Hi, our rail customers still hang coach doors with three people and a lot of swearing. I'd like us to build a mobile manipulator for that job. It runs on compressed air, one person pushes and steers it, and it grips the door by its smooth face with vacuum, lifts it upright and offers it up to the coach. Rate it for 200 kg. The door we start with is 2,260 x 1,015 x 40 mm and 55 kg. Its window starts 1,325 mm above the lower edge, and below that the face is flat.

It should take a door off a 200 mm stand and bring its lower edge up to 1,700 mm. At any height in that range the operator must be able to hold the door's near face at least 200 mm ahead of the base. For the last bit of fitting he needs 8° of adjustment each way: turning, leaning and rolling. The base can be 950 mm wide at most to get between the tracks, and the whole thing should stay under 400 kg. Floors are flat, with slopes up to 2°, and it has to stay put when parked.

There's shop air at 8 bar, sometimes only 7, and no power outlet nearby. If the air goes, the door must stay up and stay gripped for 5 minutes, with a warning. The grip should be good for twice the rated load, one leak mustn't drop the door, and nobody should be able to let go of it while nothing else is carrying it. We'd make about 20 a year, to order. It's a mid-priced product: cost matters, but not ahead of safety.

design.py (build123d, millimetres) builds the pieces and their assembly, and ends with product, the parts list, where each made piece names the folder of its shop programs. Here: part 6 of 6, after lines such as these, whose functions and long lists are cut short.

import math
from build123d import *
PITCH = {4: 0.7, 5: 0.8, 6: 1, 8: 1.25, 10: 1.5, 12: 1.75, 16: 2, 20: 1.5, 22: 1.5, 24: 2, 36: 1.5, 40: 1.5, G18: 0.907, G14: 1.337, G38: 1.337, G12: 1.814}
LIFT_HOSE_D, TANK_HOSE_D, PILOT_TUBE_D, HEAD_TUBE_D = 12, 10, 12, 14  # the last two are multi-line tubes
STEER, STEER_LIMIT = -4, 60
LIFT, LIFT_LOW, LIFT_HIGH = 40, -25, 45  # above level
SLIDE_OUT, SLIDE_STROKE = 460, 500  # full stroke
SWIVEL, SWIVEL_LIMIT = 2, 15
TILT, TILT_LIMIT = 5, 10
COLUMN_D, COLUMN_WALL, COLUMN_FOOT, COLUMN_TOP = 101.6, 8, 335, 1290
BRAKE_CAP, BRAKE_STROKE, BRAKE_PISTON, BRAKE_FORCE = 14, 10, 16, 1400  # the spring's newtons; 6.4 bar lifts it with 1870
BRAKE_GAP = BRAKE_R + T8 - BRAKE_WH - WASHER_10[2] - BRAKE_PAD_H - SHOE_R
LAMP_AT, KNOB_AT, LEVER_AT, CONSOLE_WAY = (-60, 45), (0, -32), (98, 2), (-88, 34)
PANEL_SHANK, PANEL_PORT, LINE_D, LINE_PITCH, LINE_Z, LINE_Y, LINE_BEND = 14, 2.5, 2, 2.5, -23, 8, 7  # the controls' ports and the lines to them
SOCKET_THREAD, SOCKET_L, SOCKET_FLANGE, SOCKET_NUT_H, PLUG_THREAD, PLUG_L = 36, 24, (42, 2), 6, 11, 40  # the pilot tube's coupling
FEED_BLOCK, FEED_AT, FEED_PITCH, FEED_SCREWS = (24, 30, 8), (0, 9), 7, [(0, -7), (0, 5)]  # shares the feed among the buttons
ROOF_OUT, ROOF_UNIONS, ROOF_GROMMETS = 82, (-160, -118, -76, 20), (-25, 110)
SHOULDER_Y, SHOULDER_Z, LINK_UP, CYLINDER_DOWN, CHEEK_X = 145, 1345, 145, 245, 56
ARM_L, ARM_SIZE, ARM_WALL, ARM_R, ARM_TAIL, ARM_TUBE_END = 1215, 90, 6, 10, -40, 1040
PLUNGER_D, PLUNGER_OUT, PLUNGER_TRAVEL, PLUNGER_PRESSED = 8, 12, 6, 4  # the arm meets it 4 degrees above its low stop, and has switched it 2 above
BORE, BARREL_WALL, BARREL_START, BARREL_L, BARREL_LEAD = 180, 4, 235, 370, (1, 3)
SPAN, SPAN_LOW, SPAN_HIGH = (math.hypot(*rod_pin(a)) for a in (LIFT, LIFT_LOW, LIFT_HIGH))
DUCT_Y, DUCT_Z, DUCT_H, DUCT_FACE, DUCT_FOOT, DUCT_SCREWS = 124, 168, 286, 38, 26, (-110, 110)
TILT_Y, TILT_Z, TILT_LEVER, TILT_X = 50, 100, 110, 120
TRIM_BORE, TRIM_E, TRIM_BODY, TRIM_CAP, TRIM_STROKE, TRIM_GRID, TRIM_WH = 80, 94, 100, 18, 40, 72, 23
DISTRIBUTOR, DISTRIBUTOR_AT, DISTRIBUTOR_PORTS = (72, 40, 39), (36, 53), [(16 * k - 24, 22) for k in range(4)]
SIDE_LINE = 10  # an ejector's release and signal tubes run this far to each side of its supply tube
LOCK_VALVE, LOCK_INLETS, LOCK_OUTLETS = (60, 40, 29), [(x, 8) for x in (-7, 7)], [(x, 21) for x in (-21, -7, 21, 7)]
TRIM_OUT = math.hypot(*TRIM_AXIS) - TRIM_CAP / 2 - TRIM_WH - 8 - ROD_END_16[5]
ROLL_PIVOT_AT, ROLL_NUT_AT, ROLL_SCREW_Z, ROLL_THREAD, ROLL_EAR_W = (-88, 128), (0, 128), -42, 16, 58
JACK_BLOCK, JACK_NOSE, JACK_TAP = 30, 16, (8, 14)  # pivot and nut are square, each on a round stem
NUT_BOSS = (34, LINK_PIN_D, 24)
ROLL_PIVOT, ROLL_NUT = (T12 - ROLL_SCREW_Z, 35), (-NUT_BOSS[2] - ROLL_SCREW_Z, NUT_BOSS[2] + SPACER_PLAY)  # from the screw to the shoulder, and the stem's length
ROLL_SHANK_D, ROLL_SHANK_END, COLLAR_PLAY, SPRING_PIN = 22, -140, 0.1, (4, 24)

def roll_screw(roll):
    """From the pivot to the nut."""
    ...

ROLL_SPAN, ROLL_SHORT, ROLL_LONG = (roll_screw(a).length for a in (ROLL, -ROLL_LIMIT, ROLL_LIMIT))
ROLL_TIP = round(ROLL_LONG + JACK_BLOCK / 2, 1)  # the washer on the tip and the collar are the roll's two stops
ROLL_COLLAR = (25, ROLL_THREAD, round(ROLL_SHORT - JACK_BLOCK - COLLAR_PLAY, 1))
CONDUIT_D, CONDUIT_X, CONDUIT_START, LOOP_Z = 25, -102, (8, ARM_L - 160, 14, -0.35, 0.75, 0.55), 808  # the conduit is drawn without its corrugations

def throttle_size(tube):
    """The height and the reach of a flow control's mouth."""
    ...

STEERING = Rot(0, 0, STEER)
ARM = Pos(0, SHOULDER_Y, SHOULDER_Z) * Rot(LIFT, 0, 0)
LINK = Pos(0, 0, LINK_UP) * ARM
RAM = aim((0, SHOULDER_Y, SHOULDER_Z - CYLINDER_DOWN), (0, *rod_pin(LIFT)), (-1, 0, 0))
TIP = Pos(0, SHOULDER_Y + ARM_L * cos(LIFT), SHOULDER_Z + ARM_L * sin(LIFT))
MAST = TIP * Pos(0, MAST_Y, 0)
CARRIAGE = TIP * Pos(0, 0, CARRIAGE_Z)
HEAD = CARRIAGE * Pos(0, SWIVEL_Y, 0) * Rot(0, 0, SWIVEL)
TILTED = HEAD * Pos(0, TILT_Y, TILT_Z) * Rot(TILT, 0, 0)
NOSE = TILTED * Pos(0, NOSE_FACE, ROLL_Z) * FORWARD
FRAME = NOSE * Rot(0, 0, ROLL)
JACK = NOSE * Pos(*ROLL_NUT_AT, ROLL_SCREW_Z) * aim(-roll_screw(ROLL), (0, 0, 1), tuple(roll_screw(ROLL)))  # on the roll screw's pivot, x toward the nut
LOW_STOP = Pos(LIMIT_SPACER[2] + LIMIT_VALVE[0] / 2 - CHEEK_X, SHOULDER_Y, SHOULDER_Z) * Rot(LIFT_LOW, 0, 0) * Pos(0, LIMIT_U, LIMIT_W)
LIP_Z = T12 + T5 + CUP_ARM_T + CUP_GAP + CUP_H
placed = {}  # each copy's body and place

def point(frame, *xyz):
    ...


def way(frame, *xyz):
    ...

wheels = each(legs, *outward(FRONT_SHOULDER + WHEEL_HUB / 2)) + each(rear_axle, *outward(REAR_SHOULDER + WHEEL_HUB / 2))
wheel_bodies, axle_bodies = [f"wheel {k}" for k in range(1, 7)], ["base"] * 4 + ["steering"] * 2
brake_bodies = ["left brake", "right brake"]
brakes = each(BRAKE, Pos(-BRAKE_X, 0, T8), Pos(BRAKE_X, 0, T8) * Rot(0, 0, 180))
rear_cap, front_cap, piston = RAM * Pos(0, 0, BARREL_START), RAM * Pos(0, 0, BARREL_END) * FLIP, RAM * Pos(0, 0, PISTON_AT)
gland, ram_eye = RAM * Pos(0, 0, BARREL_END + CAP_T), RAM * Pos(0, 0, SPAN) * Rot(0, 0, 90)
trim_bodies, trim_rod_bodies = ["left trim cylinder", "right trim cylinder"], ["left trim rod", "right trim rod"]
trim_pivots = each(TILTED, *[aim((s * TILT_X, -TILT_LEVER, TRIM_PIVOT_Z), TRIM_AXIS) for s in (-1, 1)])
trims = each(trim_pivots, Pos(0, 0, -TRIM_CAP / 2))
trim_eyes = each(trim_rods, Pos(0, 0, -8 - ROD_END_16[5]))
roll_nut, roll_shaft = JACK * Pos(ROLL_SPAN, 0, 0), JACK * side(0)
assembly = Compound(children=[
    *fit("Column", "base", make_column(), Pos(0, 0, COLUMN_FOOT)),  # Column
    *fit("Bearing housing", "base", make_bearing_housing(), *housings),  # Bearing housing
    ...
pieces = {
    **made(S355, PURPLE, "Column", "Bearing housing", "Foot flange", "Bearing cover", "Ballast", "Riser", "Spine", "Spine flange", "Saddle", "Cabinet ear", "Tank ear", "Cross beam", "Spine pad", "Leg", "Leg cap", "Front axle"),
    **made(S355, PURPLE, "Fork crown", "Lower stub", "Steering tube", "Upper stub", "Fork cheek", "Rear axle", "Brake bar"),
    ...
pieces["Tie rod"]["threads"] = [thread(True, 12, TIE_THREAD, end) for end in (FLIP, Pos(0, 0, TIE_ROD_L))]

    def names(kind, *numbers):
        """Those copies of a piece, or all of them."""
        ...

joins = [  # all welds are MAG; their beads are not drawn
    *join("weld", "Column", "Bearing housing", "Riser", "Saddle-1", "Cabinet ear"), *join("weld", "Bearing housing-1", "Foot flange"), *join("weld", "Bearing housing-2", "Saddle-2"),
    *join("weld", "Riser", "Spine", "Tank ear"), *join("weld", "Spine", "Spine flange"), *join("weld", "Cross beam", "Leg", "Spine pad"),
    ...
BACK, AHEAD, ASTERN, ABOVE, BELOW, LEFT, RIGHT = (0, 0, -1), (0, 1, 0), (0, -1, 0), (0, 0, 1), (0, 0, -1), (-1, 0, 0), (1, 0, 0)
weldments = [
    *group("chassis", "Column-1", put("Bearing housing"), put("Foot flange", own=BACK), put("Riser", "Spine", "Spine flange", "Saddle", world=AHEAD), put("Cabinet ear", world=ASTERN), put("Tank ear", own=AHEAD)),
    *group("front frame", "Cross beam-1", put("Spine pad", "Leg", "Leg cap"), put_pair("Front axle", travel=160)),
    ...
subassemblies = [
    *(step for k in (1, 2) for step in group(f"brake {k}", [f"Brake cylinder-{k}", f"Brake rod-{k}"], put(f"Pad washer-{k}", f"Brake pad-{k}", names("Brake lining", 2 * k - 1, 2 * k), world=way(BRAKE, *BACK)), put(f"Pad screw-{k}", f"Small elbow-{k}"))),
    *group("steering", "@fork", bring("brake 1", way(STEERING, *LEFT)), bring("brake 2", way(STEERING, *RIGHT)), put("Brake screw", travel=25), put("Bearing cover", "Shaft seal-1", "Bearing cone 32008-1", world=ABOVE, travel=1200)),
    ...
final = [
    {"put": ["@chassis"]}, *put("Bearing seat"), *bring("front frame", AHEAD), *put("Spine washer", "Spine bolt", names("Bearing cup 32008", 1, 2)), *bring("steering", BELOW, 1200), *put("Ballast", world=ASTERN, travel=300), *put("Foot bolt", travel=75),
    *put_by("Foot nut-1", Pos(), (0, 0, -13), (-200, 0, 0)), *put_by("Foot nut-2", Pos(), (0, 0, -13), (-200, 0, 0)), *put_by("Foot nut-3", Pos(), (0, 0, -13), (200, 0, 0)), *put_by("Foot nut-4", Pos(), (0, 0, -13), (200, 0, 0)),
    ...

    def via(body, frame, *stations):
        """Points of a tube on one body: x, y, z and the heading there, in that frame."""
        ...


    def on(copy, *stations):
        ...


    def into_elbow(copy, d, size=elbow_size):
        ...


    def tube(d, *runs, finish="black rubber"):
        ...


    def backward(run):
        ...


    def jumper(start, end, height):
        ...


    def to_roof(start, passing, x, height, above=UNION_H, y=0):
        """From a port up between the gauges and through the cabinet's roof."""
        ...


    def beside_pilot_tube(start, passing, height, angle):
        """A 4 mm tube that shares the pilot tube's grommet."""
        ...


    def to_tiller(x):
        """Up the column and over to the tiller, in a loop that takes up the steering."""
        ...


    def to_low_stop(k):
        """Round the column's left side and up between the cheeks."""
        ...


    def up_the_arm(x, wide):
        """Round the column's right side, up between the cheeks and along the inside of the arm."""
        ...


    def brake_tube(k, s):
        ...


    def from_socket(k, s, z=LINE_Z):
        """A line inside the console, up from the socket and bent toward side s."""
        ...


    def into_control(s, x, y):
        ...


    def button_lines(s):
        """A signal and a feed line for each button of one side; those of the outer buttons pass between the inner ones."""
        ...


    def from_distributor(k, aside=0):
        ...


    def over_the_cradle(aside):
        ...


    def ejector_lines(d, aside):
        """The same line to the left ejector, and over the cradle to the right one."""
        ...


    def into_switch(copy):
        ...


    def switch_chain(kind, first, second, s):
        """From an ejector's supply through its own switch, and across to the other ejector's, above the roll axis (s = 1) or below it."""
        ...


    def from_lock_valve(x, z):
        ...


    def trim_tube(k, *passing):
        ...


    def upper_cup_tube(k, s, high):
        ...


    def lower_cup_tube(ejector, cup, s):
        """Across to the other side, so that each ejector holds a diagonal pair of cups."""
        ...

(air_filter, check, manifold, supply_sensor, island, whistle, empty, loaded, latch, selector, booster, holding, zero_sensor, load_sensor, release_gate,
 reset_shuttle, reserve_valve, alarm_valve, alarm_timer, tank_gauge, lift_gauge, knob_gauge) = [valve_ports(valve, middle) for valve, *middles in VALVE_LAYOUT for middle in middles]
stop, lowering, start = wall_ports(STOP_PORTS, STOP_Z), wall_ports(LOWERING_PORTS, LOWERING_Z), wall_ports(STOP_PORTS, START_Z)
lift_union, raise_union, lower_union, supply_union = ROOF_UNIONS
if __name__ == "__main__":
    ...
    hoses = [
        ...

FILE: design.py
        jumper(latch["gauge"], knob_gauge["in"], 82), jumper(latch["out"], selector["loaded"], 90), jumper(selector["out"], booster["pilot"], 72), jumper(booster["out"], holding["in"], 98),
        jumper(holding["gauge"], lift_gauge["in"], 52), jumper(holding["lowering"], lowering["lift"], 110), jumper(island["lowering"], lowering["slide"], 104),
        tube(LIFT_HOSE_D, to_roof(holding["out"], -138, lift_union, 76), via("base", Pos(), (-135, -85, 1058, 0.5, 0.8, 0.4), (-90, 20, 1128, 0.2, 1, 0.1), (-102, 150, 1092, -0.1, 1, -0.3)),
             on("Hose-burst valve-1", (105, 150, 60, 0, -0.4, -1), (85, 45, 10, -0.2, -1, 0.1)), into_elbow("Hose-burst valve-1", LIFT_HOSE_D)),
        # Grip: the latch is set when both circuits hold and the knob is down, and reset when both are empty or the door is released
        jumper(island["grip"], reserve_valve["in"], 76), jumper(reserve_valve["out"], island["ejectors"], 96),
        jumper(island["held"], zero_sensor["in"], 62), jumper(latch["sensor"], zero_sensor["sense"], 52), jumper(zero_sensor["low"], latch["set"], 116),
        jumper(island["lost"], reset_shuttle["lost"], 66), jumper(release_gate["reset"], reset_shuttle["released"], 74), jumper(reset_shuttle["out"], latch["reset"], 62),
        # Release passes only when neither the lift's air nor its low stop carries the door
        jumper(holding["sensor"], load_sensor["sense"], 118), tube(4, beside_pilot_tube(load_sensor["low"], -42, 60, 115), to_low_stop(1)), tube(4, beside_pilot_tube(release_gate["sense"], -22, 60, 70), to_low_stop(0)),
        jumper(island["two-hand"], release_gate["in"], 68), jumper(release_gate["high"], island["release"], 86),
        # Warnings
        jumper(supply_sensor["low"], alarm_timer["in"], 116), jumper(alarm_timer["out"], whistle["supply"], 108), jumper(release_gate["low"], whistle["refused"], 102),
        jumper(reserve_valve["alarm"], alarm_valve["in"], 88), jumper(island["alarm"], alarm_valve["held"], 74), jumper(alarm_valve["out"], whistle["vacuum"], 80),
        # Mast slide
        tube(8, to_roof(island["raise"], -50, raise_union, 116), via("base", Pos(), (-85, -110, 1040, 1, 0.6, 0), (20, -88, 1015, 1, 0.1, -0.3)), up_the_arm(-13, 72),
             via("arm", ARM, (-22, ARM_L - 110, 6, -0.1, 0.8, 0.6), (-50, ARM_L - 76, 46, -1, 0.45, 0), (-78, ARM_L - 56, 14, 0, 0.3, -1)), via("mast", TIP, (-74, 8, -138, *BELOW), (-37, 16, -175, *RIGHT), (0, 20, -138, *ABOVE)), into_elbow("Slide elbow-1", 8, throttle_size)),
        tube(8, to_roof(island["lower"], -16, lower_union, 74), via("base", Pos(), (-45, -115, 1032, 1, 0.4, 0), (25, -100, 1025, 1, 0.2, -0.1)), up_the_arm(13, 84),
             via("arm", ARM, (24, ARM_L - 146, 30, -0.35, 0.6, 0.7), (-40, ARM_L - 96, 84, -0.75, 0.6, 0.3)), via("mast", TIP, (-64, 37, 180, *ABOVE), (-80, 42, 515, *ABOVE), (-58, 22, 550, 1, -0.3, 0)), into_elbow("Slide elbow-2", 8, throttle_size)),
        # Head; the top of the conduit's loop is drawn with the mast, though it sinks half as far as the carriage
        tube(HEAD_TUBE_D, to_roof(island["head"], 78, ROOF_GROMMETS[1], 102, 20), via("base", Pos(), (108, -90, 1018, -0.1, 1, 0)), up_the_arm(0, 96), via("arm", ARM, CONDUIT_START)),

        tube(CONDUIT_D, via("arm", ARM, CONDUIT_START, (-60, ARM_L - 92, 68, -0.7, 0.6, 0.35)),
             via("mast", TIP, (CONDUIT_X, 52, 180, *ABOVE), (CONDUIT_X, 52, 500, *ABOVE), (CONDUIT_X, -25, LOOP_Z, *ABOVE), (CONDUIT_X, 50, LOOP_Z + 75, *AHEAD), (CONDUIT_X, 125, LOOP_Z, *BELOW)),
             via("carriage", CARRIAGE, (CONDUIT_X, 106, DUCT_Z + DUCT_H / 2, *BELOW), (CONDUIT_X, 106, DUCT_Z - DUCT_H / 2, *BELOW), (-125, 195, -65, -0.35, 1, 0)),
             on("Head distributor-1", (-60, -65, -130, 0.75, 0.65, 0), (0, 0, -DISTRIBUTOR[2] - 13, *ABOVE), (0, 0, -DISTRIBUTOR[2] - 1, *ABOVE)), finish="black plastic"),
        tube(6, from_distributor(0), via("cradle", TILTED, (-62, -46, 88, 0.1, -0.3, 1), (-32, -62, 114, 1, -0.1, 0)), backward(from_lock_valve(*LOCK_INLETS[0]))),
        tube(6, from_distributor(1), via("cradle", TILTED, (-62, -35, 88, 0.1, -0.3, 1), (-26, -53, 114, 1, -0.1, 0)), backward(from_lock_valve(*LOCK_INLETS[1]))),
        trim_tube(1, (-58, -48, 126, *LEFT)), trim_tube(2, (-22, -48, 170, -0.5, 0.1, 1)), trim_tube(3, (58, -48, 126, *RIGHT)), trim_tube(4, (22, -48, 170, 0.5, 0.1, 1)),
        *ejector_lines(6, 0), *ejector_lines(4, SIDE_LINE),
        *switch_chain("Grip switch", 2, 1, -1), tube(4, from_distributor(3, -SIDE_LINE), via("cradle", TILTED, (-96, -2, 12, -0.8, -0.3, 1), (-126, 10, 35, -0.2, 1, 0.2)), into_switch("Grip switch-1")),
        *switch_chain("Loss switch", 1, 2, 1), tube(4, over_the_cradle(-SIDE_LINE), via("cradle", TILTED, (84, 10, 158, 0.7, 0.7, -0.6)), into_switch("Loss switch-2")),
        upper_cup_tube(1, -1, 100), upper_cup_tube(2, 1, 135), lower_cup_tube(1, 4, 1), lower_cup_tube(2, 3, -1),
        # Console and brakes
        tube(PILOT_TUBE_D, to_roof(island["console"], -42, ROOF_GROMMETS[0], 94, 20), to_tiller(0), via("steering", STEERING, (-35, -128, 1092, -0.55, 0, -0.8), (-78, -165, 1064, -0.45, -1, 0)),
             on("Console plug-1", (0, 0, PLUG_L + 2, *BELOW), (0, 0, PLUG_L - 7, *BELOW))),
        *button_lines(-1), *button_lines(1), tube(LINE_D, from_socket(0, 1), into_control(1, *LAMP_AT)),
        tube(LINE_D, from_socket(5, 1, LINE_Z - 1), on("Feed block-1", (-9, 26, 7, *RIGHT), *[(0, FEED_BLOCK[1] / 2 + v, FEED_BLOCK[2] / 2, *ASTERN) for v in (2, -4)])),
        tube(4, beside_pilot_tube(manifold["brake"], -28, 100, 30), to_tiller(22), via("steering", STEERING, (42, -160, 1068, 0.1, -1, -0.4)), on("Lever valve-1", (-50, -6, -32, *ABOVE), (-28, -6, -9, *RIGHT), (-15, -6, -9, *RIGHT))),
        brake_tube(1, -1), brake_tube(2, 1),
    ]

    # ======== Motion
    def hinge(name, on, moves, frame, axis, **more):
        return {"name": name, "type": "hinge", "on": on, "moves": moves, "at": point(frame), "axis": way(frame, *axis), **more}

    def slide(*joint, **more):
        return {**hinge(*joint, **more), "type": "slide"}

    def about(pose, limit):
        return [-limit - pose, limit - pose]

    bodies = {}
    for copy, (body, _) in placed.items():
        bodies.setdefault(body, []).append(copy)
    AIR, AIR_PEAK, PAYLOAD = 0.7, 0.8, 200  # MPa and kg
    area = lambda bore, rod=0: math.pi * (bore**2 - rod**2) / 4
    rating = lambda per_mpa: {"rated": round(AIR * per_mpa), "peak": round(AIR_PEAK * per_mpa)}
    slide_range = [-SLIDE_OUT, SLIDE_STROKE - SLIDE_OUT]
    roll_turns = [round((ROLL_SPAN - span) * 360 / PITCH[ROLL_THREAD]) for span in (ROLL_TIP - JACK_BLOCK / 2, JACK_BLOCK + COLLAR_PLAY + ROLL_COLLAR[2])]

    product = {
        "name": "Mobile pneumatic vacuum manipulator for train doors",
        "yearly": 20,
        "pieces": pieces,
        # The cups' stems spring 11 mm in their bushes, and the door hangs on the cups by vacuum alone; both are listed with the cup frame
        "bodies": bodies,
        "joins": joins,  # every screw that holds a wheel, pin, bearing, rail or cylinder is also set with thread locker, as is the piston's nut
        "joints": [
            hinge("steer", "base", "steering", Pos(0, 0, COLUMN_TOP), ABOVE, range=about(STEER, STEER_LIMIT)),
            *[hinge(wheel, on, wheel, Pos(place.position) * (STEERING if on == "steering" else Pos()), LEFT) for wheel, on, place in zip(wheel_bodies, axle_bodies, wheels)],  # pushed by hand
            *[slide(brake, "steering", brake, place, BACK, range=[0, BRAKE_GAP]) for brake, place in zip(brake_bodies, brakes)],
            hinge("lift", "base", "arm", ARM, RIGHT, range=[LIFT_LOW - LIFT, LIFT_HIGH - LIFT]),
            hinge("tip", "arm", "mast", TIP, RIGHT),
            hinge("link", "base", "link", LINK, RIGHT),
            hinge("cylinder swing", "base", "barrel", RAM, LEFT),
            slide("cylinder stroke", "barrel", "piston", RAM, ABOVE, range=[round(SPAN_LOW - SPAN - 0.01, 2), round(SPAN_HIGH - SPAN + 0.01, 2)]),
            slide("mast slide", "mast", "carriage", MAST, ABOVE, range=slide_range),
            hinge("swivel", "carriage", "swivel", HEAD, ABOVE, range=about(SWIVEL, SWIVEL_LIMIT), holds_by=["Clamp washer-2", "Swivel table-1"]),  # squeezed by the clamping lever
            hinge("tilt", "swivel", "cradle", TILTED, RIGHT, range=about(TILT, TILT_LIMIT)),
            *[hinge(f"{body} swing", "cradle", body, place, RIGHT) for body, place in zip(trim_bodies, trim_pivots)],
            *[slide(f"{body} stroke", body, rod, place, BELOW, range=[round(-TRIM_OUT, 2), round(TRIM_STROKE - TRIM_OUT, 2)]) for body, rod, place in zip(trim_bodies, trim_rod_bodies, trims)],
            hinge("frame roll", "cradle", "cup frame", FRAME, ABOVE),
            hinge("roll pivot swing", "cup frame", "roll pivot", JACK, ABOVE),
            hinge("roll screw", "roll pivot", "roll screw", roll_shaft, ABOVE, range=roll_turns, holds_by=["Roll screw-1", "Roll nut-1"]),
            slide("roll nut", "roll pivot", "roll nut", roll_nut, LEFT),
            slide("low-stop plunger", "base", "low-stop plunger", LOW_STOP, BELOW, range=[0, PLUNGER_TRAVEL]),
        ],
        "loops": [
            {"between": ["link", "mast"], "at": point(TIP, 0, 0, LINK_UP), "axis": RIGHT},  # the rod ends are ball joints that turn about one axis here
            {"between": ["piston", "arm"], "at": point(ram_eye), "axis": RIGHT},
            *[{"between": [rod, "swivel"], "at": point(eye), "axis": way(HEAD, *RIGHT)} for rod, eye in zip(trim_rod_bodies, trim_eyes)],
            {"between": ["roll nut", "cradle"], "at": point(roll_nut, 0, 0, ROLL_NUT[0] + NUT_BOSS[2] / 2), "axis": way(NOSE, *ABOVE)},
        ],
        "couples": [{"follows": "roll nut", "drive": "roll screw", "ratio": PITCH[ROLL_THREAD] / 360, "between": ["Roll nut-1", "Roll screw-1"]}],
        "followers": [{"joint": "low-stop plunger", "between": ["Low-stop plunger-1", "Arm tube-1"], "toward": -1}],
        "stops": [  # the piston in its barrel ends the lift, and the trim cylinders' pistons end the tilt a little past its range
            *[{"joint": "steer", "at": end, "between": ["Stop pin-1", "Stop ring-1"]} for end in about(STEER, STEER_LIMIT)],
            *[{"joint": "lift", "at": end - LIFT, "between": ["Piston-1", cushion]} for end, cushion in ((LIFT_LOW, "Cushion-1"), (LIFT_HIGH, "Cushion-2"))],
            *[{"joint": "swivel", "at": end, "between": ["Swivel table-1", "Clamping lever-1"]} for end in about(SWIVEL, SWIVEL_LIMIT)],
            *[{"joint": "roll screw", "at": end, "between": [face, "Roll nut-1"]} for end, face in zip(roll_turns, ("Pin washer-15", "Roll collar-1"))],
            *[{"joint": "mast slide", "at": end, "between": ["Slide rod-1", "Slide cylinder-1"]} for end in slide_range],
            *[{"joint": brake, "at": 0, "between": [f"Brake rod-{k}", f"Brake cylinder-{k}"]} for k, brake in enumerate(brake_bodies, 1)],
            *[{"joint": brake, "at": BRAKE_GAP, "between": [f"Brake lining-{2 * k}", f"Wheel tread-{k + 4}"]} for k, brake in enumerate(brake_bodies, 1)],
        ],
        "slings": [["Bellows-1", "barrel", "piston"]],  # the bellows is tied to the gland and to the rod end and folds between them; it carries no load
        "rolls": {"along": AHEAD, "wheels": [[f"wheel {k}", f"Wheel tread-{k}"] for k in range(1, 7)]},
        "drives": [  # no cylinder has a mechanical brake: pilot-operated check valves shut its air in
            {"joint": "cylinder stroke", "by": ["Barrel-1", "Piston-1"], **rating(area(BORE)), "speed": 50},  # it works the lift and only pushes: the arm sinks by its weight
            {"joint": "mast slide", "by": ["Slide cylinder-1", "Slide rod-1"], **rating(area(80)), "speed": 50},
            {"joint": "tilt", "by": ["Trim cylinder-1", "Trim rod-1"], **rating(2 * area(TRIM_BORE, 20) * TILT_LEVER / 1000), "speed": 5},  # both trim cylinders together give this; one is named
            *[{"joint": brake, "by": [f"Brake cylinder-{k}", f"Brake rod-{k}"], "rated": BRAKE_FORCE, "peak": BRAKE_FORCE, "speed": 50} for k, brake in enumerate(brake_bodies, 1)],  # the spring gives this force, the air only lifts the pad
        ],
        "tools": [{"on": "Frame plate-2", "at": point(FRAME, 0, 0, LIP_Z), "payload_kg": PAYLOAD}],  # rated for level floors, 2 degrees (195 N) at most; at full load and reach it tips on 8
        # The brakes hold 1400 N, or 700 wet. On a floor of friction 0.6 the rear wheels skid at 975 N with this door at full reach, and at 665 with the rated load
        "carries": [{"on": names("Cup back"), "newtons": round(9.81 * PAYLOAD)}],
        # The machine is all pneumatic: it has no electric supply
        # Supply, 8 bar and 7 at least, 400 l/min: coiled hose, roof union, filter regulator, check valve, 24 litre tank with gauge, relief valve and drain cock. This reserve feeds the ejectors and the logic;
        #   the regulators, which bleed, are fed ahead of the check valve.
        # Stop: the drives' gallery is fed through the supply sensor, the lockable stop valve and the self-holding start valve. The sensor reads the line ahead of the check valve and trips at 6.5 bar, above
        #   the 6.3 that the rated load needs. A trip or a stop vents the gallery: the holding valve and the slide's and the tilt's check valves shut, and the springs set the brakes, while the cups keep their vacuum.
        #   It stays vented until the start button is pressed. Meanwhile the lowering button lets arm and slide down, until this door stands on a pallet.
        # Reserve: a trip sounds the whistle for 10 seconds, which takes 10 of the 58 normal litres between 6.4 and 4 bar. The ejectors, running a tenth of the time, take 6 a minute and last 8 minutes.
        #   At 4 bar the reserve valve shuts them off and keeps the rest for the whistle; a torn head tube drains the tank no further than that.
        # Lift: one regulator balances the empty head, 2.3 bar; the other caps the console's knob at the rated load, 6.3 bar. The load latch lets the knob's pressure, which has its own gauge, through to selector and booster.
        #   The booster's inlet holds the rising piston to about 50 mm/s under this door, and its exhaust the sinking one, 240 to 520 l/min; a torn hose passes over 1200 and shuts the hose-burst valve.
        # Grip: no vacuum leaves the cup frame. Two grip switches in series send "held" once both circuits pass -0.75 bar; it lights the indicator, and sets the latch only while the zero sensor finds the knob turned down.
        #   Two loss switches in series send "lost" once both circuits are under -0.15. Both signals are pressures, so a torn line leaves the latch as it is. The whistle sounds whenever grip is on and "held" is missing.
        # Cups: each has its own holding valve, so a torn tube loses no cup and a failed lip only one. At -0.8 bar and friction 0.5 four hold 5300 N upright and three 4000, twice the rated load; two have no margin to speak of.
        # Release: two buttons at once, through the release gate. The cylinder's own air opens the gate, by way of the load sensor and the low-stop valve: it must stand between 1.5 and 2.5 bar with the arm
        #   off its low stop, which is so only when something else carries the door. Else the whistle sounds. This door is let go on a stand 200 high or more.
        # Mast slide: a 5/3 valve of the island with pilot check valves, two 8 mm tubes through the arm, a flow control in each port.
        # Tilt: a 5/3 valve of the island, the lock valve between the two cylinders, a flow control in each port.
        # Head: six lines through the arm and the conduit to the distributor: two for the tilt, supply and blow-off for the ejectors, "held" and "lost".
        # Console: ten lines in the pilot tube: the buttons' feed, their eight signals and the indicator's. Three 4 mm tubes are tied to it: two for the knob's regulator, and one from the drives' gallery to the parking brake's lever.
        "cables": hoses,
        "order": weldments + subassemblies + final,
        "show": [
            {"move": {"mast slide": -400, "tilt": -TILT, "roll screw": round((ROLL_SPAN - roll_screw(0).length) * 360 / PITCH[ROLL_THREAD])}, "seconds": 1.5},
            {"move": {"lift": -55}, "seconds": 1.5},
            {"move": {"roll": 400}, "seconds": 1},
            {"move": {"swivel": -14, "steer": -35, "left brake": BRAKE_GAP, "right brake": BRAKE_GAP}, "seconds": 1},
            {"move": {"lift": 0, "mast slide": 0, "swivel": 0, "steer": 0, "tilt": 0, "roll screw": 0}, "seconds": 2},
        ],
        "spec": {
            "grams": 372000,
            "work": [{"drive": "cylinder stroke", "by": "fluid", "out": "lift", "travel": LIFT_HIGH - LIFT_LOW, "newtons": round(9.81 * PAYLOAD * ARM_L), "rated": rating(area(BORE))["rated"]}],  # the payload's moment with the arm level
            "loads": [{"in": "Barrel-1", "bar": 10 * AIR_PEAK}],
            "flows": [{"of": "air", "bar": 10 * AIR, "in": point(placed["Hose-burst valve-1"][1], 20, 0, 19), "out": point(piston, 0, 60, -10), "bore": 8}],
        },
    }
